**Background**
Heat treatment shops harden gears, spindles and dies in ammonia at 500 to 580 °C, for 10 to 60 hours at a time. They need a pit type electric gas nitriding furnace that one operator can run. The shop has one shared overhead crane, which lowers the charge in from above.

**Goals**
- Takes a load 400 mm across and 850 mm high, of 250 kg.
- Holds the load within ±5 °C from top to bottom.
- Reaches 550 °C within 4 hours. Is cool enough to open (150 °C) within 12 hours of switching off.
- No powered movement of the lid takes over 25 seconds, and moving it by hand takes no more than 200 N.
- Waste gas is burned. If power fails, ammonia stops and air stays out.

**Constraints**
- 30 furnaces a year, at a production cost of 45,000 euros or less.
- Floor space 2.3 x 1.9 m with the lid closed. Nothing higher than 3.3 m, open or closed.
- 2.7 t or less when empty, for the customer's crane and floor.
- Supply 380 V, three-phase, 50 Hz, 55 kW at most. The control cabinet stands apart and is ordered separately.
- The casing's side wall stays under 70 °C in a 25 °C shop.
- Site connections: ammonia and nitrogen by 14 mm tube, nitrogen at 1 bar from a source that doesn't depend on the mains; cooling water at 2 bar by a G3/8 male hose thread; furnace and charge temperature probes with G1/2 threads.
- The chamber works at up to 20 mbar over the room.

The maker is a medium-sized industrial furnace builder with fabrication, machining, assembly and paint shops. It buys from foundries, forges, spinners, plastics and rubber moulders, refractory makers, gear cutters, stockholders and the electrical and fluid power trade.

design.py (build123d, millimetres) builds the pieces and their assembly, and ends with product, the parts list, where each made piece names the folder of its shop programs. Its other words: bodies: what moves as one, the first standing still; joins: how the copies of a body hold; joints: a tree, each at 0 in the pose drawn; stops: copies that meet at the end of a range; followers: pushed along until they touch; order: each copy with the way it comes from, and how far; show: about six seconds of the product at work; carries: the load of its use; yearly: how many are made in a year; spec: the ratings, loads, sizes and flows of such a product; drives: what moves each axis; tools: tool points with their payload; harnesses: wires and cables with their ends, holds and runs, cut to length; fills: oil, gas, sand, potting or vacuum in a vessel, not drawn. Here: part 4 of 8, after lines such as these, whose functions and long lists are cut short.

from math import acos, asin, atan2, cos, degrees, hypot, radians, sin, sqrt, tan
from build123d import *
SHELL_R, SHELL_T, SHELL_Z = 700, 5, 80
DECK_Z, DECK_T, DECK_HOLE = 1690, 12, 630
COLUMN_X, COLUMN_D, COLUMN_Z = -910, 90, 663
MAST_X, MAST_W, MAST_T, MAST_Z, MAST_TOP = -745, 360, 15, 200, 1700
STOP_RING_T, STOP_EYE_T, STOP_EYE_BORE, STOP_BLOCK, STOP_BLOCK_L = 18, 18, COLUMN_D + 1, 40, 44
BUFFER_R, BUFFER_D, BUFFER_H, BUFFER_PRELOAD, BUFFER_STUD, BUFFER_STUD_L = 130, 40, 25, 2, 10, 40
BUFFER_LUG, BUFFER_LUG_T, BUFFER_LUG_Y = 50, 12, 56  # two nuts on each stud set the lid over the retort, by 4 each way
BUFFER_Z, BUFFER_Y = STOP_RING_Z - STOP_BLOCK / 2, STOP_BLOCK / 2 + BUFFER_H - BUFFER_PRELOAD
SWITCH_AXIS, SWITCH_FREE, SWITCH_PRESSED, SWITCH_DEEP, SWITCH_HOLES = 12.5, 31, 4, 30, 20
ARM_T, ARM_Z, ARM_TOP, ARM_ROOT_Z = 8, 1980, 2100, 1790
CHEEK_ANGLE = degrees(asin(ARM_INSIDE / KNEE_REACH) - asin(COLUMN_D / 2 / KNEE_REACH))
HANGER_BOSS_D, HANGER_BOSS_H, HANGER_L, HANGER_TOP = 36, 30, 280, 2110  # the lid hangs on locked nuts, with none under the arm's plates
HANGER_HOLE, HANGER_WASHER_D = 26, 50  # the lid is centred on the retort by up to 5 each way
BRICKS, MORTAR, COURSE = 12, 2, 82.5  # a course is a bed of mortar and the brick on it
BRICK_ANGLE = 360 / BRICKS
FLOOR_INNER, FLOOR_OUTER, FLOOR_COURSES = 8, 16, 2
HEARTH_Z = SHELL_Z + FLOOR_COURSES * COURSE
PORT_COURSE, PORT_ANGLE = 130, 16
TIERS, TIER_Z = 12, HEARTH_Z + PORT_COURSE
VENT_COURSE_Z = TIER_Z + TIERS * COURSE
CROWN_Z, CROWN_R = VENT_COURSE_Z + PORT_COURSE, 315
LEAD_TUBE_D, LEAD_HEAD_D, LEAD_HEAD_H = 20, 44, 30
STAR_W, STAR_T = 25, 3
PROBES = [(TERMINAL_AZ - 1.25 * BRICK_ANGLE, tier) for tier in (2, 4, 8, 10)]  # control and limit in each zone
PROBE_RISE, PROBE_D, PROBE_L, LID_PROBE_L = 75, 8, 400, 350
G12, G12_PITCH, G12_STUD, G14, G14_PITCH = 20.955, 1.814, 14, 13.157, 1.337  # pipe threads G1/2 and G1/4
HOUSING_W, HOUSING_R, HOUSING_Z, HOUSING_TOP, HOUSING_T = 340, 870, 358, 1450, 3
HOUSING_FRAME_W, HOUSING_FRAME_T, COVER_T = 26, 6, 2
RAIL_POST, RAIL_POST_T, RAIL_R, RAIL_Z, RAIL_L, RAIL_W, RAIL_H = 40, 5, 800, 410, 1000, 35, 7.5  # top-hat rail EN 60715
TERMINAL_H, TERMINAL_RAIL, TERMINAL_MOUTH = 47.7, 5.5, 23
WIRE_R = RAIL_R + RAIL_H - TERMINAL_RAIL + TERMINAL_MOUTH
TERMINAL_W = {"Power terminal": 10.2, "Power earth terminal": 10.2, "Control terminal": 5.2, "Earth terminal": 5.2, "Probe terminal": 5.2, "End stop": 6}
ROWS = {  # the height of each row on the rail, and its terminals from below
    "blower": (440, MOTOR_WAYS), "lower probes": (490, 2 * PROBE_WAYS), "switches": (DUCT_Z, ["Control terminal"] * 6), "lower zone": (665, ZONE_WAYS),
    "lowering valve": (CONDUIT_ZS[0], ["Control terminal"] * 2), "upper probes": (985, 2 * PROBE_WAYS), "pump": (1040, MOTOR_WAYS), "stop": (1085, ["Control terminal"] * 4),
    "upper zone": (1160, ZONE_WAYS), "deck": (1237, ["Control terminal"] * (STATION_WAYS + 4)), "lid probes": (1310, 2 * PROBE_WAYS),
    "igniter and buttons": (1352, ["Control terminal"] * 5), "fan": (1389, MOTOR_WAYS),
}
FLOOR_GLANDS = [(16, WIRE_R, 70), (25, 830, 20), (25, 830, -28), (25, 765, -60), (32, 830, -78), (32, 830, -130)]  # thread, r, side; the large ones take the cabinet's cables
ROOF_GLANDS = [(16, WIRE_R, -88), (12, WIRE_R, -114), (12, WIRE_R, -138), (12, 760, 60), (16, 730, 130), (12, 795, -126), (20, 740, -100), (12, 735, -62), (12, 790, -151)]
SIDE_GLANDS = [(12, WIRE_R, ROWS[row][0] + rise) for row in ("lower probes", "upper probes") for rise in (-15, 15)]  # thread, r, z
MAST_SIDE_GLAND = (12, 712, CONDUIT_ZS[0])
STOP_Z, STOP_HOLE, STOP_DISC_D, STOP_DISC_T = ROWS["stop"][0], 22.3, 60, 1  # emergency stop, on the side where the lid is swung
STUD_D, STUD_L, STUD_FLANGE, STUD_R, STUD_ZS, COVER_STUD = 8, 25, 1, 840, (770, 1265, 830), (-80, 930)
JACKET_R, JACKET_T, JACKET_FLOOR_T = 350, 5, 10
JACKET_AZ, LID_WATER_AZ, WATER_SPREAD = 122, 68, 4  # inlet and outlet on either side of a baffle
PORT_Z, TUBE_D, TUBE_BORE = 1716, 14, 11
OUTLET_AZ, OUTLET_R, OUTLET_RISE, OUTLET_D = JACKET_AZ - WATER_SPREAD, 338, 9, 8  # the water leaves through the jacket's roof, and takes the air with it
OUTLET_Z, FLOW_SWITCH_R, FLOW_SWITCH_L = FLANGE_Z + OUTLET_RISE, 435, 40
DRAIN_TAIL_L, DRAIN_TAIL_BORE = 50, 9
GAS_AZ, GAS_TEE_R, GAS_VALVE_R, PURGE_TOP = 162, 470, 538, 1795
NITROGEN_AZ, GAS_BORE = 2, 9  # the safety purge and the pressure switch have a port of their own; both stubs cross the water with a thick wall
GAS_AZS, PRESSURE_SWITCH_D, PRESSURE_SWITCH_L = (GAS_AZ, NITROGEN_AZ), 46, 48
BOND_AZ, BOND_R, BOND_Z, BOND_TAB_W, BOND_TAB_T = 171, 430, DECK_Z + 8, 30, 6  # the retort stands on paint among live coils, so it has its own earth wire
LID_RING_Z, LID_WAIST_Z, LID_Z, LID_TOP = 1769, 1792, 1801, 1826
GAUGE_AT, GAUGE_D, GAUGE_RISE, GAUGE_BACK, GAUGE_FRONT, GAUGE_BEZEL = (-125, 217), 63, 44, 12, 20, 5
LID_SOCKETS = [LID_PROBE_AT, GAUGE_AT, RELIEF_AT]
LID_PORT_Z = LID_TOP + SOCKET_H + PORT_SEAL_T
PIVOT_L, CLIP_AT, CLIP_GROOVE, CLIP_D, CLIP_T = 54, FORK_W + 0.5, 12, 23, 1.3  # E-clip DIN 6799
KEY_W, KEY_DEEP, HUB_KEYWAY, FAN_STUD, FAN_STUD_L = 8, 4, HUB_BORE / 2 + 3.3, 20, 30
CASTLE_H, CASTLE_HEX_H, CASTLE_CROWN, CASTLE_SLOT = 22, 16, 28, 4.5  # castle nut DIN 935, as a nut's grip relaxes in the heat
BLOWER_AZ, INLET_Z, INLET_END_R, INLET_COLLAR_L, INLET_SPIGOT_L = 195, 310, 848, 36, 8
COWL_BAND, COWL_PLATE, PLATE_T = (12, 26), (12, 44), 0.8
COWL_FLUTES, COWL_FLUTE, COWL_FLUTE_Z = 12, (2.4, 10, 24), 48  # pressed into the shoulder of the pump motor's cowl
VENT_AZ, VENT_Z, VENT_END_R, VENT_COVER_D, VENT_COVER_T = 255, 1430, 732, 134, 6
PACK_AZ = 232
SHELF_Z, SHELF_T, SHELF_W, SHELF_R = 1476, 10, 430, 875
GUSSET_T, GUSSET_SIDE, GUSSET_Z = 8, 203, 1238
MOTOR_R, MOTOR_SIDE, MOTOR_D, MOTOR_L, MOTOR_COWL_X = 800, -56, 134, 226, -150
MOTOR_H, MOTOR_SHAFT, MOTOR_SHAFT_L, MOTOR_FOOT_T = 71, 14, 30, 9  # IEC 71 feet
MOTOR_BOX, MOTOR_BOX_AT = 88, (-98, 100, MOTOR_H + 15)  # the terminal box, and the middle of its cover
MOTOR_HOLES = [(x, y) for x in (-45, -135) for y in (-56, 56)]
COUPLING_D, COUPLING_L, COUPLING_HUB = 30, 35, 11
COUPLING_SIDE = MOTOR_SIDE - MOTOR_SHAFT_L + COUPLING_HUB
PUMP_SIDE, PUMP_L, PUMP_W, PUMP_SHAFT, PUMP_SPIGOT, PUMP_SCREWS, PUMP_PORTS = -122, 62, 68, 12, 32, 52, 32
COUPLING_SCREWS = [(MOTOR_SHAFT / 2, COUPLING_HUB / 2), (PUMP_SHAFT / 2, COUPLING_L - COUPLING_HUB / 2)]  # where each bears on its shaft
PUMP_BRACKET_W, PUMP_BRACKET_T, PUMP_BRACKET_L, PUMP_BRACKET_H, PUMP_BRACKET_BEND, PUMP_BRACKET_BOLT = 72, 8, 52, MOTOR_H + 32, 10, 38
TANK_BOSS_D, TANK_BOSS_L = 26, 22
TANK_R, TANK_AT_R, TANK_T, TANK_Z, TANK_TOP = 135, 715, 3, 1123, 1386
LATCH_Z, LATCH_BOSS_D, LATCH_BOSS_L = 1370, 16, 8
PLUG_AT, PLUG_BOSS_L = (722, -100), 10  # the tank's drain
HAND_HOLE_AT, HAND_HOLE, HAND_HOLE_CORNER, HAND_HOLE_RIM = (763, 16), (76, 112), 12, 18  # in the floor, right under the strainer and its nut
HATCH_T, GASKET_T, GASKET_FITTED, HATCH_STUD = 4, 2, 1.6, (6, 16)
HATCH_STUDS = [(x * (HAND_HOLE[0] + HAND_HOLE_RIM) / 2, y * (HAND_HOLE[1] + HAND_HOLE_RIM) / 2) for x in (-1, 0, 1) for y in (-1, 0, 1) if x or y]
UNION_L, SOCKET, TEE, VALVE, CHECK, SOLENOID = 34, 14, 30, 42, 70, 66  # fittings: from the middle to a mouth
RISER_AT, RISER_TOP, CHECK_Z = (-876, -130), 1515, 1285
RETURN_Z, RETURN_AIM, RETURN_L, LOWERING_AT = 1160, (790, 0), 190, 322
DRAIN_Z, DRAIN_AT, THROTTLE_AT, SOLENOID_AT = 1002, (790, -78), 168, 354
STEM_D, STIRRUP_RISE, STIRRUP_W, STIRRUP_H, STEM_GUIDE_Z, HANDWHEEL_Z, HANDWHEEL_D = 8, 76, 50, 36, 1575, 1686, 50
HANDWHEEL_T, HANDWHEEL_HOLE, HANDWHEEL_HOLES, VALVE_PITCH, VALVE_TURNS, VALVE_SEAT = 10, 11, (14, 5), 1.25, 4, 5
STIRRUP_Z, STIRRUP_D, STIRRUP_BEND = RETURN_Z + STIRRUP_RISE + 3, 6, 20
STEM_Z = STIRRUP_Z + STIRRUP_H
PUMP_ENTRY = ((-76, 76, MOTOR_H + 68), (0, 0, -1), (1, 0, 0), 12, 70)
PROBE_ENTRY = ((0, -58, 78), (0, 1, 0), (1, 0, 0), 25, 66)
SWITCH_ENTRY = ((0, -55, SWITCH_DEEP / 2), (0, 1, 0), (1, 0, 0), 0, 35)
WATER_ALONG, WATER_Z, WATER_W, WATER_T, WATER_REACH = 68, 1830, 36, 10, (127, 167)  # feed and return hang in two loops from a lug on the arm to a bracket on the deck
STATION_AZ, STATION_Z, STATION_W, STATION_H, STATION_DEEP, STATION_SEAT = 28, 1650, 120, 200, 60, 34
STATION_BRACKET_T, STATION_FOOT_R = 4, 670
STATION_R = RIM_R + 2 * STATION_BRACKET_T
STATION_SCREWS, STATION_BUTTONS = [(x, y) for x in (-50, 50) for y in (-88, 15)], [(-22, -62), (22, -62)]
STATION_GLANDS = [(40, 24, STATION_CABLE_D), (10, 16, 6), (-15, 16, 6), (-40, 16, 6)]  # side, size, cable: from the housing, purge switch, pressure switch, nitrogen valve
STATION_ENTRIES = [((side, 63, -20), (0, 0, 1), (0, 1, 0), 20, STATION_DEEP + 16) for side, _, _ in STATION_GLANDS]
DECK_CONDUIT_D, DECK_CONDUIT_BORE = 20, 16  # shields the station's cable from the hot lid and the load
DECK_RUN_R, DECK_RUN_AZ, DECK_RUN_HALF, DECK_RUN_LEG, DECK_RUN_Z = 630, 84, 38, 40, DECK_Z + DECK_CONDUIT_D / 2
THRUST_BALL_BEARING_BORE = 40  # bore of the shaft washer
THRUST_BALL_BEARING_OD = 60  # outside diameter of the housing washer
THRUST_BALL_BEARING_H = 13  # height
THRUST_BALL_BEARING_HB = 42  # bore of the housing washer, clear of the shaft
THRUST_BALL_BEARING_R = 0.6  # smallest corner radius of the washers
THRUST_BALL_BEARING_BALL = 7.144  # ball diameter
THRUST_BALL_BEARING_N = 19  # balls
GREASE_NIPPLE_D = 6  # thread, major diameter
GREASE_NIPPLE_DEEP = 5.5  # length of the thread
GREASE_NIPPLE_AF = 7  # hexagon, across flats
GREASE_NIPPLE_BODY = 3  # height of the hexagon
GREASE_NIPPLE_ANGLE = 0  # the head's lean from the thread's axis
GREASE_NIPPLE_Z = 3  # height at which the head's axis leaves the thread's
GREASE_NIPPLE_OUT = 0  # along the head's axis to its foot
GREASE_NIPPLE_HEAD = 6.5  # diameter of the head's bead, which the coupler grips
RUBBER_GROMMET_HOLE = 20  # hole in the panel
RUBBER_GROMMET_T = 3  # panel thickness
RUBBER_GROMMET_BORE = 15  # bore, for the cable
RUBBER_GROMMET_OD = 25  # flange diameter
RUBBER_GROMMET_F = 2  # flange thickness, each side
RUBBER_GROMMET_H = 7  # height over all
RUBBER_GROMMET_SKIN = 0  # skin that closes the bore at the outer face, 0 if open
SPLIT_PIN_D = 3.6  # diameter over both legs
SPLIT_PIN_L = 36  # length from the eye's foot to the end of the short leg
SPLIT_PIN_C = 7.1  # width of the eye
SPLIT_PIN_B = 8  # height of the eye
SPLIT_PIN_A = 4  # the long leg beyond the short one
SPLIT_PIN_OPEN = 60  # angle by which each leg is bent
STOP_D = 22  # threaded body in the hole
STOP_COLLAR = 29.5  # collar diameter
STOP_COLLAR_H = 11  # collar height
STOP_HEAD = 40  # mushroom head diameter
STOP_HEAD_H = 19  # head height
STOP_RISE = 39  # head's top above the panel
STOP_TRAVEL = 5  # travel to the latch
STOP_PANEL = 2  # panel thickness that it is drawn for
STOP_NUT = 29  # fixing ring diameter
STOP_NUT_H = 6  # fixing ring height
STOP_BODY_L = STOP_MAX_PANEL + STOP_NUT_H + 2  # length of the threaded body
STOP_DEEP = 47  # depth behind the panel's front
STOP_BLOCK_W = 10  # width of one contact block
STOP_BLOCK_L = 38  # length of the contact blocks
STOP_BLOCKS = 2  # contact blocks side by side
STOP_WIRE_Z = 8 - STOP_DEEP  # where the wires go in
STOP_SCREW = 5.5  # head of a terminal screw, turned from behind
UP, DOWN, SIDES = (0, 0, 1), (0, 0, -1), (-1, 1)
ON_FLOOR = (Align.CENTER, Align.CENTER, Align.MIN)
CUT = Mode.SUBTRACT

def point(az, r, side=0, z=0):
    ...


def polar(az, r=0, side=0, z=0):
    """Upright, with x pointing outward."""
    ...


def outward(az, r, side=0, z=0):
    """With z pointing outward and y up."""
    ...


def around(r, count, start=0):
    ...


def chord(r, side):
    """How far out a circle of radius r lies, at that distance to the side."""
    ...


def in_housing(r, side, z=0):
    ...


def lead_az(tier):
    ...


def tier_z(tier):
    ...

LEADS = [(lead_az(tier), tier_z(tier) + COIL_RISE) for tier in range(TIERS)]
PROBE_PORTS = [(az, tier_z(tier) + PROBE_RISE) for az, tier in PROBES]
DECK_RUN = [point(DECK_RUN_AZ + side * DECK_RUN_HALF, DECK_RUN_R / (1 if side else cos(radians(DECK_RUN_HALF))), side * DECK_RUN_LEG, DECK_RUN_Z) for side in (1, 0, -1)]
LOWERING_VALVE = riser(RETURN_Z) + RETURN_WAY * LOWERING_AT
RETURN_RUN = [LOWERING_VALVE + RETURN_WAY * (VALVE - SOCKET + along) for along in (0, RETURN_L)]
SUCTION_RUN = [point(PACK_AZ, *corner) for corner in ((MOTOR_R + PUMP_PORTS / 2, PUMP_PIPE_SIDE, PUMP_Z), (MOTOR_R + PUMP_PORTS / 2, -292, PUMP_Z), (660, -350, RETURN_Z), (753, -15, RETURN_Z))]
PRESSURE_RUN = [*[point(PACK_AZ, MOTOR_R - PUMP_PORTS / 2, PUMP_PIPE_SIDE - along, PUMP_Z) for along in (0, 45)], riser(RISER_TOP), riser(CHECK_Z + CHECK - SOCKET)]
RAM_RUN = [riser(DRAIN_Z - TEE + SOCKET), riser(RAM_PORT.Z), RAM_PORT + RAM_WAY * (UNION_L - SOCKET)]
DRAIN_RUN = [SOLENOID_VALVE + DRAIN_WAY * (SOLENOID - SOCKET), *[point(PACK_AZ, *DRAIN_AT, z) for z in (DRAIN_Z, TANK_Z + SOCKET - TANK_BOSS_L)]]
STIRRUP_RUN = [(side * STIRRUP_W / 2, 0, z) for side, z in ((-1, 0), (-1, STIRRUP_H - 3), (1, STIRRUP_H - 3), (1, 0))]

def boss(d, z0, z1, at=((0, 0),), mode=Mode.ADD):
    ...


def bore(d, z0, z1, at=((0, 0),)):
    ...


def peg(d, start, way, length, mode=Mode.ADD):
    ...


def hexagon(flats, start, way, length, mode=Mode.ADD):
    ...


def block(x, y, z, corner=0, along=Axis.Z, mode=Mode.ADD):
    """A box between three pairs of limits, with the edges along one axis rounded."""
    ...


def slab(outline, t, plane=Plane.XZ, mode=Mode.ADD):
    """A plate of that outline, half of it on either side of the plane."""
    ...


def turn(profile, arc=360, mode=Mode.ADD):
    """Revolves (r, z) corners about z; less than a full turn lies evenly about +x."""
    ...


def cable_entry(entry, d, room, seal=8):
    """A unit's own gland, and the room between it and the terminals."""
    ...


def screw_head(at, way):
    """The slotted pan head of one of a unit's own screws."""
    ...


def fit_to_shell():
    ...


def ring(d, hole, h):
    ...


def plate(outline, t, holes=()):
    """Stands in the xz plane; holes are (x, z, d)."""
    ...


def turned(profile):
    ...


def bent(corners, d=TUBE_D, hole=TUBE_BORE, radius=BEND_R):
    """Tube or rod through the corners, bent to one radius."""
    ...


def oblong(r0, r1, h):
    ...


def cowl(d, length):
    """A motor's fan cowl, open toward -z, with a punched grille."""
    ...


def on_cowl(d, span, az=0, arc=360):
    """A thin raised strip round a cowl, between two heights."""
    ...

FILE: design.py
def make_shelf_gusset():
    back, top = chord(SHELL_R, GUSSET_SIDE - GUSSET_T / 2), SHELF_Z - SHELF_T
    return plate([(back, GUSSET_Z), (back + 8, GUSSET_Z), (SHELF_R - 4, top - 8), (SHELF_R - 4, top), (back, top)], GUSSET_T)


def tank_plan(r, z0, z1, mode=Mode.ADD):
    """Round in front, with straight sides that run back into the shell."""
    with BuildSketch(Plane.XY.offset(z0)) as plan:
        with Locations((TANK_AT_R - TANK_R, 0)):
            SlotCenterToCenter(2 * TANK_R, 2 * r)
    extrude(plan.sketch, z1 - z0, mode=mode)


def make_tank_wall():
    with BuildPart() as wall:
        tank_plan(TANK_R, TANK_Z, TANK_TOP)
        tank_plan(TANK_R - TANK_T, TANK_Z, TANK_TOP, CUT)
        block((0, chord(SHELL_R, TANK_R - TANK_T)), (-TANK_R, TANK_R), (TANK_Z, TANK_TOP), mode=CUT)
        for start, end in (RETURN_RUN, SUCTION_RUN[-2:]):
            peg(TUBE_D + 0.25, start.rotate(Axis.Z, -PACK_AZ), (end - start).rotate(Axis.Z, -PACK_AZ), (end - start).length, CUT)
    return wall.part


def make_tank_floor():
    with BuildPart() as floor:
        tank_plan(TANK_R + 3, -TANK_T, 0)
        fit_to_shell()
        bore(TANK_BOSS_D + 0.2, -TANK_T, 0, [DRAIN_AT])
        bore(TUBE_D, -TANK_T, 0, [PLUG_AT])
        with BuildSketch(), Locations(HAND_HOLE_AT):
            RectangleRounded(*HAND_HOLE, HAND_HOLE_CORNER)
        extrude(amount=-TANK_T, mode=CUT)
    return floor.part


def hatch_plate(t, opening=None):
    with BuildPart() as part:
        with BuildSketch():
            RectangleRounded(*[size + 2 * HAND_HOLE_RIM for size in HAND_HOLE], HAND_HOLE_CORNER)
            if opening:
                RectangleRounded(*opening, HAND_HOLE_CORNER, mode=CUT)
        extrude(amount=t)
        bore(HATCH_STUD[0] + 1.5, 0, t, HATCH_STUDS)
    return part.part


def make_tank_hatch():
    return hatch_plate(HATCH_T)


def make_hatch_gasket():
    return hatch_plate(GASKET_T, HAND_HOLE)


def make_tank_boss():
    r, hole = TANK_BOSS_D / 2, TUBE_D / 2 + 0.05
    return turned([(hole, -TANK_BOSS_L), (r - 2, -TANK_BOSS_L), (r, 2 - TANK_BOSS_L), (r, 0), (r + 3, 0), (r + 3, 3), (TUBE_BORE / 2, 3), (TUBE_BORE / 2, SOCKET - TANK_BOSS_L), (hole, SOCKET - TANK_BOSS_L)])


def make_drain_boss():
    return ring(TANK_BOSS_D, G14, PLUG_BOSS_L)  # G1/4 port


def make_drain_plug():
    with BuildPart() as plug:
        boss(18, 0, 3)
        boss(G14, -12, 0)
        hexagon(6, (0, 0, 3), DOWN, 7, CUT)
    return plug.part


def make_strainer():
    with BuildPart() as strainer:
        boss(36, 0, 60)
        bore(34, 2, 58)
        tube_mouth(DOWN, SOCKET)
        bore(TUBE_BORE, 0, 2)
        with Locations((0, 0, 30)), PolarLocations(17, 12):
            Box(6, 5, 48, mode=CUT)  # windows, covered with gauze
    return strainer.part


def make_tank_lid():
    with BuildPart() as lid:
        tank_plan(TANK_R + LATCH_BOSS_L + TANK_T + 2, 0, TANK_T)
        bore(2 * SHELL_R + 2, 0, TANK_T)
        bore(4, 0, TANK_T, [(TANK_AT_R + 20, 0)])  # breather
    return lid.part

def make_tank_lid_tab():
    with BuildPart() as tab:
        with BuildSketch():
            Circle(12)
            Rectangle(24, TANK_TOP - LATCH_Z, align=(Align.CENTER, Align.MIN))
            Circle(3.3, mode=CUT)
        extrude(amount=TANK_T)
    return tab.part


def make_latch_boss():
    return ring(LATCH_BOSS_D, 6, LATCH_BOSS_L)  # M6


def make_tank_latch():
    with BuildPart() as latch:
        boss(6, -10, 0)
        turn([(0, 0), (7, 0), (9, 12), (9, 20), (0, 22)])
        slab([(0, 12), (0, 20), (-35, 27), (-62, 29), (-62, 23), (-35, 20)], 13, Plane.YZ)
    return latch.part


def make_pump_motor():
    """Its feet stand on z = 0 and its shaft points to +x, with the shoulder at x = 0."""
    r, back = MOTOR_D / 2, (-1, 0, 0)
    with BuildPart() as motor:
        peg(2 * r - 24, (-20, 0, MOTOR_H), back, -MOTOR_COWL_X - 10)
        peg(50, (-1, 0, MOTOR_H), back, 12)
        peg(2 * r - 34, (-10, 0, MOTOR_H), back, 12)
        peg(2 * r - 8, (-20, 0, MOTOR_H), back, 10)
        peg(2 * r - 3.95, (MOTOR_COWL_X + 4, 0, MOTOR_H), back, 14)  # the cowl is pushed onto this end shield
        with BuildSketch(Plane.YZ.offset(-30)):
            with Locations((0, MOTOR_H)), PolarLocations(r - 8, 19, -18, 216, endpoint=True):
                Rectangle(14, 2.5)
        extrude(amount=MOTOR_COWL_X + 30)  # fins
        for low, high in ((-66, -34), (34, 66)):
            block((-146, -34), (low, high), (0, MOTOR_FOOT_T))
        for low, high in ((-42, -34), (34, 42)):
            block((-146, -34), (low, high), (0, 40))
        cover = Plane(MOTOR_BOX_AT, x_dir=back, z_dir=(0, 1, 0))
        for size, depth, taper in ((MOTOR_BOX - 4, -60, 0), (MOTOR_BOX, -14, 0), (MOTOR_BOX - 20, 12, 20)):
            with BuildSketch(cover):
                RectangleRounded(size, size, 8)
            extrude(amount=depth, taper=taper)
        for corner in GridLocations(MOTOR_BOX - 13, MOTOR_BOX - 13, 2, 2):
            screw_head(cover.from_local_coords(corner.position), cover.z_dir)
        for y, z in around(r - 12, 4, 45):
            hexagon(8, (-20, y, MOTOR_H + z), (1, 0, 0), 4)  # the end shield's bolts
        cable_entry(PUMP_ENTRY, 16, 34)
        bore(7, 0, MOTOR_FOOT_T, MOTOR_HOLES)
        peg(MOTOR_SHAFT + 0.2, (0, 0, MOTOR_H), back, MOTOR_L, CUT)
        peg(66, (-54.9, 0, MOTOR_H), back, 70.2, CUT)  # the rotor's room
    return motor.part


def make_pump_motor_cowl():
    plain = cowl(MOTOR_D, MOTOR_L + MOTOR_COWL_X)
    with BuildPart() as part:
        add(plain)
        on_cowl(MOTOR_D, COWL_PLATE, 125, 35)
        with Locations((0, 0, COWL_FLUTE_Z)), PolarLocations(MOTOR_D / 2, COWL_FLUTES, 180 / COWL_FLUTES):
            Box(*COWL_FLUTE, align=ON_FLOOR, mode=CUT)
    return part.part


def make_pump_motor_shaft():
    with BuildPart() as shaft:
        boss(MOTOR_SHAFT, 30 - MOTOR_L, MOTOR_SHAFT_L)
        block((0, 9), (-2.5, 2.5), (8, 28))
        boss(65, -125, -55)
        with Locations((0, 0, 30 - MOTOR_L)), PolarLocations(27, 6):
            Box(46, 3, 24, align=ON_FLOOR)
    return shaft.part


def make_coupling():
    far = COUPLING_L - COUPLING_HUB
    with BuildPart() as coupling:
        boss(COUPLING_D, 0, COUPLING_L)
        for z in (COUPLING_HUB, far - 1.5):
            turn([(r, h + z) for r, h in oblong(COUPLING_D / 2 - 2, COUPLING_D, 1.5)], mode=CUT)
        bore(MOTOR_SHAFT, 0, COUPLING_HUB)
        block((0, 9.3), (-2.5, 2.5), (0, COUPLING_HUB), mode=CUT)
        bore(PUMP_SHAFT, far, COUPLING_L)
        block((0, 7.8), (-2, 2), (far, COUPLING_L), mode=CUT)
        for _, z in COUPLING_SCREWS:
            peg(4, (0, 0, z), (0, 1, 0), COUPLING_D, CUT)
    return coupling.part


def make_pump_bracket():
    """An angle whose back lies on y = 0 and whose foot points to +y."""
    half, t, high = PUMP_BRACKET_W / 2, PUMP_BRACKET_T, PUMP_BRACKET_H
    with BuildPart() as bracket:
        block((-half, half), (0, 2 * high), (0, 2 * high), PUMP_BRACKET_BEND + t, Axis.X)
        block((-half, half), (t, 3 * high), (t, 3 * high), PUMP_BRACKET_BEND, Axis.X, CUT)
        block((-half, half), (0, PUMP_BRACKET_L), (0, high), mode=Mode.INTERSECT)
        peg(PUMP_SPIGOT, (0, 0, MOTOR_H), (0, 1, 0), t, CUT)
        for x in (-PUMP_SCREWS / 2, PUMP_SCREWS / 2):
            peg(6.6, (x, 0, MOTOR_H), (0, 1, 0), t, CUT)
            bore(9, 0, t, [(x, PUMP_BRACKET_BOLT)])
    return bracket.part


def make_pump():
    """Its flange lies on z = 0, with the shaft toward -z and y up."""
    half = PUMP_W / 2
    with BuildPart() as pump:
        block((-half + 2, half - 2), (-44, 26), (0, PUMP_L), 12)
        for z in (0, PUMP_L - 18):
            block((-half, half), (-46, 28), (z, z + 18), 12)
        block((half - 3, half + PLATE_T), (-8, 16), (5, PUMP_L - 5), 2, Axis.X)  # rating plate
        boss(PUMP_SPIGOT - 0.05, -5, 0)
        for x in (-23, 23):
            for y in (-36, 19):
                hexagon(8, (x, y, PUMP_L), UP, 3.5)  # the cover's screws
        hexagon(17, (0, -30, PUMP_L), UP, 6)  # the relief valve's cap
        bore(PUMP_SHAFT + 0.2, -5, 40)
        bore(28.2, 19.9, 32.1)  # the driving gear's room
        bore(6, 0, 14, around(PUMP_SCREWS / 2, 2))
        bore(G14, PUMP_L - 13, PUMP_L, around(PUMP_PORTS / 2, 2))
    return pump.part


def make_pump_shaft():
    end = PUMP_SIDE - COUPLING_SIDE + COUPLING_L - COUPLING_HUB
    with BuildPart() as shaft:
        boss(PUMP_SHAFT, end, 39)
        boss(28, 20, 32)
        block((0, 7.5), (-2, 2), (end + 1, end + 13))
    return shaft.part


def tube_mouth(way, reach, passage=TUBE_BORE - 1):
    """A compression end for tube 14, its mouth so far from the middle."""
    way = Vector(way)
    hexagon(22, way * reach, -way, SOCKET)
    peg(TUBE_D, way * reach, -way, SOCKET, CUT)
    if passage:
        peg(passage, (0, 0, 0), way, reach, CUT)


def make_tube_union():
    with BuildPart() as union:
        boss(G14, -9, 0)
        boss(18, 0, UNION_L)
        hexagon(22, (0, 0, 0), UP, 9)
        tube_mouth(UP, UNION_L, 8)
        bore(8, -9, 0)
    return union.part


def make_tee():
    """The run is z, the branch +x."""
    with BuildPart() as tee:
        boss(19, -TEE, TEE)
        peg(18, (0, 0, 0), (1, 0, 0), TEE)
        tube_mouth(UP, TEE)
        tube_mouth(DOWN, TEE)
        tube_mouth((1, 0, 0), TEE, 9)
    return tee.part


def make_check_valve():
    with BuildPart() as valve:
        boss(18, -CHECK, CHECK)
        hexagon(27, (0, 0, -38), UP, 76)
        tube_mouth(UP, CHECK)
        tube_mouth(DOWN, CHECK)
    return valve.part


def make_needle_valve():
    with BuildPart() as valve:
        peg(19, (-VALVE, 0, 0), (1, 0, 0), 2 * VALVE)
        peg(28, (-20, 0, 0), (1, 0, 0), 40)
        boss(20, 0, 30)
        hexagon(22, (0, 0, 22), UP, 14)
        boss(15, 36, 54)
        for side, z in ((-1, -7), (1, 6)):  # the inlet is drilled to below the seat, the outlet to above it
            tube_mouth((side, 0, 0), VALVE, 0)
            way = Vector(side * (SOCKET - VALVE - 2), 0, z)
            peg(6, Vector(0, 0, z) - way, way, way.length, CUT)
        bore(VALVE_SEAT, -9, 1)
        bore(12, 1, 10)
        bore(STEM_D, 10, 54)
    return valve.part


def needle(top):
    turn([(0, -1), (VALVE_SEAT - STEM_D / 2, -1), (STEM_D / 2, 3), (STEM_D / 2, top), (0, top)])


def make_throttle_spindle():
    with BuildPart() as spindle:
        needle(94)
        with Locations((0, 0, 92)):
            Torus(16, 3.5)
            with PolarLocations(8, 4):
                Box(16, 5, 3)
    return spindle.part


def make_lowering_spindle():
    with BuildPart() as spindle:
        needle(STIRRUP_RISE + 5)
        peg(6, (-STIRRUP_W / 2 - 3, 0, STIRRUP_RISE), (1, 0, 0), STIRRUP_W + 6)
    return spindle.part


def make_stirrup():
    return bent(STIRRUP_RUN, STIRRUP_D, 0, STIRRUP_BEND)


def make_valve_stem():
    return ring(STEM_D, 0, HANDWHEEL_Z + HANDWHEEL_T - STEM_Z)


def make_handwheel():
    with BuildPart() as wheel:
        boss(HANDWHEEL_D, 0, HANDWHEEL_T)
        fillet(wheel.edges().filter_by(GeomType.CIRCLE), 3)
        bore(STEM_D, 0, HANDWHEEL_T)
        bore(HANDWHEEL_HOLE, 0, HANDWHEEL_T, around(*HANDWHEEL_HOLES))
    return wheel.part


def make_stem_guide():
    """With x pointing outward."""
    reach = hypot(LOWERING_VALVE.X, LOWERING_VALVE.Y)
    back = SHELL_R - SHELL_T - reach
    with BuildPart() as guide:
        with BuildSketch():
            Circle(10)
            Polygon((0, -10), (0, 10), (back, 25), (back, -25), align=None)
            Circle(STEM_D / 2 + 0.5, mode=CUT)
            with Locations((-reach, 0)):
                Circle(SHELL_R, mode=CUT)
        extrude(amount=5)
    return guide.part


def make_solenoid_valve():
    with BuildPart() as valve:
        block((-46, 46), (-22, 22), (-26, 22), 6, Axis.X)
        block((-26, 40), (-17, 17), (22, 32), 5)
        peg(19, (-SOLENOID, 0, 0), (1, 0, 0), 2 * SOLENOID)
        tube_mouth((1, 0, 0), SOLENOID)
        tube_mouth((-1, 0, 0), SOLENOID)
    return valve.part


def make_gas_valve():
    with BuildPart() as valve:
        block((-16, 16), (-15, 15), (-14, 18), 3)
        boss(16, 18, 30)
        block((-18, 18), (-17, 17), (30, 84), 5)
        block((18, 42), (-14, 14), (46, 76), 3, Axis.X)
        tube_mouth((1, 0, 0), TEE)
        tube_mouth((-1, 0, 0), TEE)
    return valve.part


def make_purge_valve():
    with BuildPart() as valve:
        boss(20, -SOCKET, 12)
        boss(13, 12, 36)
        tube_mouth(DOWN, SOCKET, 8)
        bore(8, 0, 36)
    return valve.part


def make_pressure_pipe():
    return bent(PRESSURE_RUN)


def make_suction_pipe():
    return bent(SUCTION_RUN)


def make_ram_pipe():
    return bent(RAM_RUN)


def make_drain_pipe():
    return bent(DRAIN_RUN)


def straight_pipe(between_mouths):
    return ring(TUBE_D, TUBE_BORE, between_mouths + 2 * SOCKET)


def make_check_pipe():
    return straight_pipe(CHECK_Z - CHECK - RETURN_Z - TEE)


def make_link_pipe():
    return straight_pipe(RETURN_Z - DRAIN_Z - 2 * TEE)


def make_lowering_pipe():
    return straight_pipe(LOWERING_AT - VALVE - TEE)


def make_throttle_pipe():
    return straight_pipe(THROTTLE_AT - VALVE - TEE)


def make_solenoid_pipe():
    return straight_pipe(SOLENOID_AT - SOLENOID - THROTTLE_AT - VALVE)


def make_return_pipe():
    return ring(TUBE_D, TUBE_BORE, RETURN_L)


# Sensors

def make_thermocouple(length=PROBE_L):
    with BuildPart() as probe:
        boss(72, 60, 110)
        fillet(probe.edges().sort_by(Axis.Z)[-1], 10)
        boss(12, 0, 60)
        hexagon(27, (0, 0, 0), UP, 11)
        boss(G12, -G12_STUD, 0)
        boss(PROBE_D, -length, 0)
        cable_entry(PROBE_ENTRY, 24, 26, 6)
    return probe.part


def make_limit_switch():
    with BuildPart() as body:
        block((-15.5, 15.5), (-55, 12), (0, SWITCH_DEEP), 2)
        bore(4.3, 0, SWITCH_DEEP, around(SWITCH_HOLES / 2, 2))
        peg(20, *SWITCH_ENTRY[:2], 9, CUT)  # M20 x 1.5
        peg(18, *SWITCH_ENTRY[:2], SWITCH_ENTRY[-1], CUT)
        peg(8.2, (0, 12, SWITCH_AXIS), (0, -1, 0), 15, CUT)
    return body.part


def make_switch_plunger():
    with BuildPart() as plunger:
        peg(8, (0, 4, SWITCH_AXIS), (0, 1, 0), 20.4)
        boss(11, SWITCH_AXIS - 2, SWITCH_AXIS + 2, [(0, SWITCH_FREE - 5.5)])
    return plunger.part


def make_flow_switch():
    """The water runs toward +x, and leaves by a tail for a hose of bore 13."""
    half = FLOW_SWITCH_L / 2
    with BuildPart() as switch:
        block((-half, half), (-14, 14), (-14, 38), 3, Axis.X)
        peg(13, (half, 0, 0), (1, 0, 0), DRAIN_TAIL_L)
        tube_mouth((-1, 0, 0), half + SOCKET, DRAIN_TAIL_BORE)
        peg(DRAIN_TAIL_BORE, (0, 0, 0), (1, 0, 0), half + DRAIN_TAIL_L, CUT)
    return switch.part


def make_purge_switch():
    with BuildPart() as switch:
        block((-16, 16), (-17, 17), (-14, 38), 3, Axis.X)
        tube_mouth((1, 0, 0), TEE)
        tube_mouth((-1, 0, 0), TEE)
    return switch.part


def make_pressure_switch():
    with BuildPart() as switch:
        boss(PRESSURE_SWITCH_D, 6, PRESSURE_SWITCH_L)
        fillet(switch.edges().filter_by(GeomType.CIRCLE), 3)
        boss(18, 0, 6)
        tube_mouth(DOWN, SOCKET, 0)
        bore(4, 0, 10)  # up to the diaphragm
    return switch.part


# Control station

def make_station_bracket():
    """With x pointing outward: its foot lies on z = 0, and its leg hangs down past the rim."""
    t, half = STATION_BRACKET_T, STATION_W / 2
    with BuildPart() as bracket:
        block((0, STATION_R), (-half, half), (-2 * STATION_H, t), 2 * t, Axis.Y)
        block((0, STATION_R - t), (-half, half), (-2 * STATION_H, 0), t, Axis.Y, CUT)
        block((STATION_FOOT_R, STATION_R), (-half, half), (STATION_Z - STATION_H / 2 - DECK_Z, t), mode=Mode.INTERSECT)
        for side, rise in STATION_SCREWS:
            peg(4, (STATION_R, side, STATION_Z + rise - DECK_Z), (-1, 0, 0), t, CUT)  # M4
    return bracket.part


def make_station_box():
    """Its back lies on z = 0, with y up: the emergency stop in the middle, raise and lower under it, the terminals over it."""
    half, high = STATION_W / 2, STATION_H / 2
    collar = make_stop_body()
    with BuildPart() as box:
        block((-half, half), (-high, high), (0, STATION_DEEP), 5)
        with Locations((0, 0, STATION_DEEP)):
            add(collar)
        boss(STOP_COLLAR, STATION_DEEP, STATION_DEEP + STOP_COLLAR_H, STATION_BUTTONS)
        block((4 - half, half - 4), (30, high - 4), (4, STATION_DEEP - 4), mode=CUT)
        for entry, (_, d, seal) in zip(STATION_ENTRIES, STATION_GLANDS):
            cable_entry(entry, d, d, seal)
        bore(4.5, 0, STATION_DEEP, STATION_SCREWS)
        bore(8, STATION_SEAT, STATION_DEEP, STATION_SCREWS)
    return box.part


def make_deck_conduit():
    return bent(DECK_RUN, DECK_CONDUIT_D, DECK_CONDUIT_BORE, DECK_RUN_R)


# Fasteners: thread -> flats, bolt head, nut height, washer bore, washer outside, washer thickness
METRIC = {6: (10, 4, 5.2, 6.4, 12, 1.6), 8: (13, 5.3, 6.8, 8.4, 16, 1.6), 10: (16, 6.4, 8.4, 10.5, 20, 2),
          12: (18, 7.5, 10.8, 13, 24, 2.5), 16: (24, 10, 14.8, 17, 30, 3), 20: (30, 12.5, 18, 21, 37, 3)}
NUT_H = {d: row[2] for d, row in METRIC.items()}
WASHER_T = {d: row[5] for d, row in METRIC.items()}
SPRING_WASHER = {6: (6.1, 11.8, 1.6), 8: (8.1, 14.8, 2), 10: (10.2, 18.1, 2.2), 24: (24.5, 40, 5)}  # DIN 127 B, pressed flat: bore, outside, thickness
CONICAL_WASHER = {8: (8.4, 18, 2), 12: (13, 29, 3)}  # DIN 6796, pressed flat


def hex_head(flats, h):
    hexagon(flats, (0, 0, 0), UP, h)
    turn([(0, 0), (flats / 2, 0), (0.6 * flats, 0.08 * flats), (0.6 * flats, h - 0.08 * flats), (flats / 2, h), (0, h)], mode=Mode.INTERSECT)


def make_bolt(d, length):
    with BuildPart() as bolt:
        hex_head(*METRIC[d][:2])
        boss(d, -length, 0)
    return bolt.part


def make_nut(d):
    with BuildPart() as nut:
        hex_head(METRIC[d][0], NUT_H[d])
        bore(d, 0, NUT_H[d])
    return nut.part


def make_castle_nut():
    with BuildPart() as nut:
        hex_head(METRIC[FAN_STUD][0], CASTLE_HEX_H)
        boss(CASTLE_CROWN, 0, CASTLE_H)
        with Locations((0, 0, CASTLE_HEX_H)), PolarLocations(CASTLE_CROWN / 2, 6):
            Box(CASTLE_CROWN / 2, CASTLE_SLOT, CASTLE_H, align=ON_FLOOR, mode=CUT)
        bore(FAN_STUD, 0, CASTLE_H)
    return nut.part


def make_washer(d):
    return ring(METRIC[d][4], METRIC[d][3], WASHER_T[d])


def make_hanger_washer():
    return ring(HANGER_WASHER_D, METRIC[16][3], WASHER_T[16])


def make_conical_washer(d):
    hole, outside, t = CONICAL_WASHER[d]
    return ring(outside, hole, t)


def make_spring_washer(d):
    hole, outside, t = SPRING_WASHER[d]
    with BuildPart() as washer:
        turn(oblong(hole / 2, outside / 2, t), 355)
    return washer.part


def make_set_screw(d, length):
    with BuildPart() as screw:
        boss(d, -length, 0)
        chamfer(screw.edges().sort_by(Axis.Z)[0], 0.1 * d)
        hexagon(d / 2, (0, 0, 0), DOWN, 0.39 * length, CUT)
    return screw.part


def make_rail_screw():
    with BuildPart() as screw:
        boss(9.5, 0, 2.75)
        fillet(screw.edges().sort_by(Axis.Z)[-1], 2.3)
        boss(5, -8, 0)
        hexagon(3, (0, 0, 2.75), DOWN, 2, CUT)
    return screw.part


def make_cap_screw(d, length):
    with BuildPart() as screw:
        boss(1.5 * d + 1, 0, d)
        boss(d, -length, 0)
        hexagon(d - 1, (0, 0, d), DOWN, 0.55 * d, CUT)
    return screw.part


def make_hanger_rod():
    with BuildPart() as rod:
        boss(16, -HANGER_L, 0)
    return rod.part


# Catalogue parts

def thrust_ball_bearing_helper(bore, outside):
    with BuildPart() as washer:
        Cylinder(outside / 2, (THRUST_BALL_BEARING_H - 0.55 * THRUST_BALL_BEARING_BALL) / 2, align=(Align.CENTER, Align.CENTER, Align.MIN))
        Cylinder(bore / 2, THRUST_BALL_BEARING_H, mode=Mode.SUBTRACT)
        fillet(washer.edges().filter_by(GeomType.CIRCLE).group_by(Axis.Z)[0], THRUST_BALL_BEARING_R)
        with Locations((0, 0, THRUST_BALL_BEARING_H / 2 + 0.02 * THRUST_BALL_BEARING_BALL - 0.02)):
            Torus((THRUST_BALL_BEARING_BORE + THRUST_BALL_BEARING_OD) / 4, 0.52 * THRUST_BALL_BEARING_BALL, mode=Mode.SUBTRACT)  # the groove that the balls run in
    return washer.part


def make_thrust_ball_bearing_housing_washer():
    return thrust_ball_bearing_helper(THRUST_BALL_BEARING_HB, THRUST_BALL_BEARING_OD)


def make_thrust_ball_bearing_balls():
    with BuildPart() as balls:
        Cylinder((THRUST_BALL_BEARING_BORE + THRUST_BALL_BEARING_OD) / 4 + 0.58 * THRUST_BALL_BEARING_BALL, 0.35 * THRUST_BALL_BEARING_BALL)  # the cage
        Cylinder((THRUST_BALL_BEARING_BORE + THRUST_BALL_BEARING_OD) / 4 - 0.58 * THRUST_BALL_BEARING_BALL, THRUST_BALL_BEARING_H, mode=Mode.SUBTRACT)
        with PolarLocations((THRUST_BALL_BEARING_BORE + THRUST_BALL_BEARING_OD) / 4, THRUST_BALL_BEARING_N):
            Sphere(THRUST_BALL_BEARING_BALL / 2)
    return Pos(0, 0, THRUST_BALL_BEARING_H / 2) * balls.part


def make_thrust_ball_bearing_shaft_washer():
    return Location((0, 0, THRUST_BALL_BEARING_H), (180, 0, 0)) * thrust_ball_bearing_helper(THRUST_BALL_BEARING_BORE, THRUST_BALL_BEARING_OD - 0.2)


def make_grease_nipple_nipple():
    lean = radians(GREASE_NIPPLE_ANGLE)
    along = (sin(lean), 0, cos(lean))
    with BuildPart() as nipple:
        Cylinder(GREASE_NIPPLE_D / 2, GREASE_NIPPLE_DEEP, align=(Align.CENTER, Align.CENTER, Align.MAX))
        chamfer(nipple.edges().group_by(Axis.Z)[0], 0.6)
        with BuildSketch():
            RegularPolygon(GREASE_NIPPLE_AF / 2, 6, major_radius=False, rotation=30)  # a flat faces +x
        extrude(amount=GREASE_NIPPLE_BODY)
        with BuildSketch(Plane(origin=(0, 0, GREASE_NIPPLE_Z), x_dir=(along[2], 0, -along[0]), z_dir=(0, -1, 0))):  # half the head
            f = GREASE_NIPPLE_OUT
            Polygon((0, 0), (3, 0), (3, f), (2.45, f + 1.4), (2.45, f + 2.8), (GREASE_NIPPLE_HEAD / 2, f + 3.8), (GREASE_NIPPLE_HEAD / 2, f + 4.9), (1.6, f + 7.5), (0, f + 7.5), align=None)
        revolve(axis=Axis((0, 0, GREASE_NIPPLE_Z), along))
        with Locations(Plane(origin=(0, 0, GREASE_NIPPLE_Z), x_dir=(along[2], 0, -along[0]), z_dir=along).offset(GREASE_NIPPLE_OUT + 7.5)):
            Cylinder(1, 1, mode=Mode.SUBTRACT)
            with Locations((0, 0, -0.9)):
                Sphere(0.9)  # the ball that closes it
        with Locations((0, 0, -GREASE_NIPPLE_DEEP)):
            Cylinder(1.25, GREASE_NIPPLE_DEEP + GREASE_NIPPLE_Z, align=(Align.CENTER, Align.CENTER, Align.MIN), mode=Mode.SUBTRACT)
    return nipple.part


def make_rubber_grommet_grommet():
    with BuildPart() as grommet:
        with Locations((0, 0, RUBBER_GROMMET_F / 2), (0, 0, -RUBBER_GROMMET_T - RUBBER_GROMMET_F / 2)):
            Cylinder(RUBBER_GROMMET_OD / 2, RUBBER_GROMMET_F)
        fillet(grommet.edges(), 0.4 * RUBBER_GROMMET_F)
        with Locations((0, 0, -RUBBER_GROMMET_T / 2)):
            Cylinder(RUBBER_GROMMET_HOLE / 2, RUBBER_GROMMET_T)  # the groove that the panel sits in
        with Locations((0, 0, RUBBER_GROMMET_F - RUBBER_GROMMET_SKIN)):
            Cylinder(RUBBER_GROMMET_BORE / 2, RUBBER_GROMMET_H - RUBBER_GROMMET_SKIN, align=(Align.CENTER, Align.CENTER, Align.MAX), mode=Mode.SUBTRACT)
        rims = grommet.edges().filter_by(GeomType.CIRCLE).filter_by(lambda e: abs(e.radius - RUBBER_GROMMET_BORE / 2) < 0.01).sort_by(Axis.Z)
        fillet(rims[:1] if RUBBER_GROMMET_SKIN else rims, 0.2 * RUBBER_GROMMET_F)
    return grommet.part


def make_split_pin():
    """The eye's foot lies on z = 0; the legs run down through the castle nut's crown and open along x."""
    gap, bend = 0.01 * SPLIT_PIN_D, SPLIT_PIN_D
    r, h = (SPLIT_PIN_C - SPLIT_PIN_D) / 2 + gap, SPLIT_PIN_B - SPLIT_PIN_C / 2  # inside and centre of the eye
    r_foot = (h * h + gap * gap - r * r) / (2 * (r - gap))
    x, z = (r_foot + gap) * r / (r_foot + r), r_foot * h / (r_foot + r)
    with BuildPart() as pin:
        for side, length in ((1, SPLIT_PIN_L + SPLIT_PIN_A), (-1, SPLIT_PIN_L)):
            with BuildSketch() as section:  # half-round wire, the flat inside
                Circle(SPLIT_PIN_D / 2)
                with Locations((side * (gap - SPLIT_PIN_D), 0)):
                    Rectangle(2 * SPLIT_PIN_D, 2 * SPLIT_PIN_D, mode=CUT)
            with BuildLine(Plane.XZ) as leg:
                Line((side * gap, 0), (side * gap, -CASTLE_CROWN))
                knee = CenterArc((side * (gap + bend), -CASTLE_CROWN), bend, 90 + 90 * side, side * SPLIT_PIN_OPEN)
                Line(knee @ 1, knee @ 1 + knee % 1 * (length - CASTLE_CROWN - knee.length))
            sweep(section.sketch, path=leg.line)
        with BuildLine(Plane.XZ) as eye_line:
            foot = TangentArc((-gap, 0), (-x, z), tangent=(0, 1))
            eye = TangentArc((-x, z), (x, z), tangent=foot % 1)
            TangentArc((x, z), (gap, 0), tangent=eye % 1)
        sweep(section.sketch, path=eye_line.line)
    return pin.part


def make_stop_body():
    with BuildPart() as body:
        boss(STOP_COLLAR, 0, STOP_COLLAR_H)
        fillet(body.edges().group_by(Axis.Z)[-1], 1.2)
        boss(STOP_D, -STOP_BODY_L, 0)
        bore(0.82 * STOP_D + 0.3, STOP_COLLAR_H - STOP_TRAVEL - 1, STOP_COLLAR_H)  # the head's stem slides here
    return body.part


def make_stop_head():
    with BuildPart() as head:
        boss(STOP_HEAD, STOP_RISE - STOP_HEAD_H, STOP_RISE)
        fillet(head.edges().group_by(Axis.Z)[-1], 0.5 * STOP_HEAD_H)
        fillet(head.edges().group_by(Axis.Z)[0], 1.5)
        boss(0.82 * STOP_D, STOP_COLLAR_H - 0.8, STOP_RISE - 2.8)
    return head.part


def make_stop_nut():
    with BuildPart() as nut:
        with Locations((0, 0, -STOP_PANEL - STOP_NUT_H / 2)):
            Cylinder(STOP_NUT / 2, STOP_NUT_H)
            with PolarLocations(STOP_NUT / 2, 12):
                Cylinder(0.05 * STOP_NUT, STOP_NUT_H, mode=CUT)
            Cylinder(STOP_D / 2, STOP_NUT_H, mode=CUT)
    return nut.part


def make_stop_contacts():
    with BuildPart() as contacts:
        with Locations((0, 0, -STOP_BODY_L - 3)):
            Box(STOP_COLLAR, STOP_COLLAR, 6)  # coupling on the body's end
        fillet(contacts.edges().filter_by(Axis.Z), 2)
        with Locations((0, 0, -STOP_DEEP)), GridLocations(STOP_BLOCK_W, 0, STOP_BLOCKS, 1):
            Box(STOP_BLOCK_W - 0.3, STOP_BLOCK_L, STOP_DEEP - STOP_BODY_L - 6, align=ON_FLOOR)
        with GridLocations(STOP_BLOCK_W, STOP_BLOCK_L, STOP_BLOCKS, 2), Locations((0, 0, STOP_WIRE_Z)):
            Box(4.5, 12, 4.5, mode=CUT)  # the wire goes in at the block's end
        with GridLocations(STOP_BLOCK_W, STOP_BLOCK_L - 10, STOP_BLOCKS, 2):
            with Locations((0, 0, -STOP_DEEP)):
                Cylinder(STOP_SCREW / 2 + 0.5, 6, mode=CUT)
            with Locations((0, 0, 2.2 - STOP_DEEP)):
                Cylinder(STOP_SCREW / 2, 2.4)  # terminal screw, sunk
            with Locations((0, 0, 1 - STOP_DEEP)):
                Box(STOP_SCREW, 1, 1.6, mode=CUT)
    return contacts.part


def make_stop_disc():
    return ring(STOP_DISC_D, STOP_HOLE, STOP_DISC_T)


def make_e_clip():
    """DIN 6799, open toward -x."""
    with BuildPart() as clip:
        with BuildSketch():
            Circle(CLIP_D / 2)
            Circle(CLIP_GROOVE / 2, mode=CUT)
            Polygon((0, -5.2), (0, 5.2), (-CLIP_D / 2, 5.2), (-CLIP_D / 2, -5.2), align=None, mode=CUT)
            with Locations(*[point(side * 60, CLIP_GROOVE / 2) for side in (-1, 1)]):
                Circle(2.5, mode=CUT)
        extrude(amount=CLIP_T)
    return clip.part


# Where the copies stand

def each(piece, places):
    return [place * piece for place in places]


def aim(start, way):
    return Plane(origin=start, z_dir=way).location


def spaced(count, z, start=0):
    return [polar(start + 360 / count * k, z=z) for k in range(count)]


def brickwork():
    """The rings of bricks from the floor up, each brick as (copy, azimuth, height)."""
    courses, counts = [], {}

    def course(bricks, z):
        courses.append([])
        for name, az in bricks:
            counts[name] = counts.get(name, 0) + 1
            courses[-1].append((f"{name}-{counts[name]}", az, z))

    for layer in range(FLOOR_COURSES):
        for name, count in (("Floor tile", 1), ("Inner floor brick", FLOOR_INNER), ("Outer floor brick", FLOOR_OUTER)):
            course([(name, 360 / count * (k + layer / 2)) for k in range(count)], SHELL_Z + layer * COURSE)

    def port_course(az, z):
        bricks = [("Wall brick", az + PORT_ANGLE / 2 + BRICK_ANGLE * (k + 0.5)) for k in range(BRICKS - 1)]
        course([*bricks, ("Closer brick", az - BRICK_ANGLE / 2)], z)

    port_course(BLOWER_AZ, HEARTH_Z)
    for tier in range(TIERS):
        others = [lead_az(tier) - BRICK_ANGLE * k for k in range(1, BRICKS)]
        course([("Lead brick", lead_az(tier)), *[("Probe brick" if (az, tier) in PROBES else "Shelf brick", az) for az in others]], tier_z(tier))
    port_course(VENT_AZ, VENT_COURSE_Z)
    course([("Crown brick", VENT_AZ + BRICK_ANGLE * k) for k in range(BRICKS)], CROWN_Z)
    return courses


def laid(piece):
    return [polar(az, z=z) for bricks in COURSES for name, az, z in bricks if name.startswith(piece)]


def terminal_strip():
    """Everything on the rail from below, as (copy, row, height); each row stands between two end stops."""
    strip, counts = [], {}
    for row, (middle, ways) in ROWS.items():
        kinds = ["End stop", *ways, "End stop"]
        z = middle - sum(TERMINAL_W[kind] for kind in kinds) / 2
        for kind in kinds:
            counts[kind] = counts.get(kind, 0) + 1
            strip.append((f"{kind}-{counts[kind]}", row, z + TERMINAL_W[kind] / 2))
            z += TERMINAL_W[kind]
    return strip


def upright(r, z):
    """In the middle of the housing, with x up and z outward."""
    return Plane(origin=in_housing(r, 0, z), x_dir=UP, z_dir=HOUSING_OUT).location


def on_rail(kind):
    return [upright(RAIL_R + RAIL_H - TERMINAL_RAIL, z) for name, _, z in STRIP if name.startswith(kind)]


def gland_places(d, inward=0):
    return [aim(at - way * inward, way) for size, at, way in GLANDS if size == d]


STRIP = terminal_strip()

HOUSING_OUT, HOUSING_ACROSS = in_housing(1, 0), in_housing(0, 1)
GLANDS = [*[(d, in_housing(r, side, HOUSING_Z), Vector(DOWN)) for d, r, side in FLOOR_GLANDS],
          *[(d, in_housing(r, side, HOUSING_TOP), Vector(UP)) for d, r, side in ROOF_GLANDS],
          *[(d, in_housing(r, side * HOUSING_W / 2, z), HOUSING_ACROSS * side) for side, glands in ((-1, SIDE_GLANDS), (1, [MAST_SIDE_GLAND])) for d, r, z in glands]]
STUD_PLACES = [*[Plane(origin=in_housing(STUD_R, HOUSING_T - HOUSING_W / 2, z), x_dir=way, z_dir=HOUSING_ACROSS).location for z, way in zip(STUD_ZS, (DOWN, DOWN, UP))],
               Plane(origin=in_housing(HOUSING_R + HOUSING_FRAME_T, *COVER_STUD), x_dir=DOWN, z_dir=-HOUSING_OUT).location,
               polar(BOND_AZ, BOND_R, 0, BOND_Z), Pos(MAST_X + MAST_T / 2, 0, MAST_TOP) * Rot(0, 0, 45)]
EARTH_SEATS = [place * Pos(0, 0, STUD_FLANGE + WASHER_T[STUD_D]) for place in STUD_PLACES]
STOP = Plane(origin=in_housing(WIRE_R, -HOUSING_W / 2 - STOP_DISC_T, STOP_Z), x_dir=HOUSING_OUT, z_dir=-HOUSING_ACROSS).location
COURSES = brickwork()
BED_ZS = sorted({z for bricks in COURSES for _, _, z in bricks})
FIRST_TIER = 3 * FLOOR_COURSES + 1
COLUMN = Pos(COLUMN_X, 0, 0)
BUFFER_PLACES = [COLUMN * aim((BUFFER_R, side * BUFFER_Y, BUFFER_Z), (0, -side, 0)) for side in SIDES]
BUFFER_NUT_PLACES = [COLUMN * aim((BUFFER_R, side * y, BUFFER_Z), (0, side * way, 0)) for side in SIDES for y, way in ((BUFFER_LUG_Y, -1), (BUFFER_LUG_Y + BUFFER_LUG_T, 1))]
CHEEK, CHEEK_SIDE = COLUMN * polar(CHEEK_ANGLE), COLUMN_D / 2 + ARM_T
WATER_LUG = CHEEK * Pos(WATER_ALONG, CHEEK_SIDE, WATER_Z) * Rot(0, 0, 90)
TERMINAL_R = SHELL_R + LEAD_HEAD_H
STAR_R = TERMINAL_R + WASHER_T[12] + NUT_H[12]
LEAD_WASHER_PLACES = [outward(az, STAR_R + STAR_T * (tier % 2), 0, z) for tier, (az, z) in enumerate(LEADS)]
HEATER_SEATS = [outward(az, STAR_R, 0, z) * Rot(0, 0, -90 if k % 3 == 2 else 90) for k, (az, z) in enumerate(LEADS[::2])]
LID_SOCKET_PLACES = [Pos(*at, LID_TOP) * Rot(0, 0, -90) for at in LID_SOCKETS]
SOCKET_PLACES = [*[outward(az, SHELL_R, 0, z) for az, z in PROBE_PORTS], *LID_SOCKET_PLACES]
LID_PROBE_PLACE = LID_SOCKET_PLACES[0] * Pos(0, 0, LID_PORT_Z - LID_TOP)
DIAL = Pos(*GAUGE_AT) * outward(90, GAUGE_FRONT - GAUGE_BEZEL, 0, LID_PORT_Z + GAUGE_RISE)
JACKET_INLET = (point(JACKET_AZ + WATER_SPREAD, JACKET_R, 0, PORT_Z), point(JACKET_AZ + WATER_SPREAD, 1))
JACKET_OUTLET = point(OUTLET_AZ, FLOW_SWITCH_R + FLOW_SWITCH_L / 2 + DRAIN_TAIL_L, 0, OUTLET_Z), point(OUTLET_AZ, 1)
PRESSURE_TAP = aim(point(NITROGEN_AZ, GAS_TEE_R, TEE - SOCKET, PORT_Z), point(NITROGEN_AZ, 0, 1))
PURGE_TAP = outward(NITROGEN_AZ, GAS_VALVE_R + TEE - SOCKET, 0, PORT_Z)
STATION = outward(STATION_AZ, STATION_R, 0, STATION_Z)
STATION_STOP = STATION * Pos(0, 0, STATION_DEEP)
DECK_MOUTHS = [(end, (end - DECK_RUN[1]).normalized()) for end in DECK_RUN[::2]]
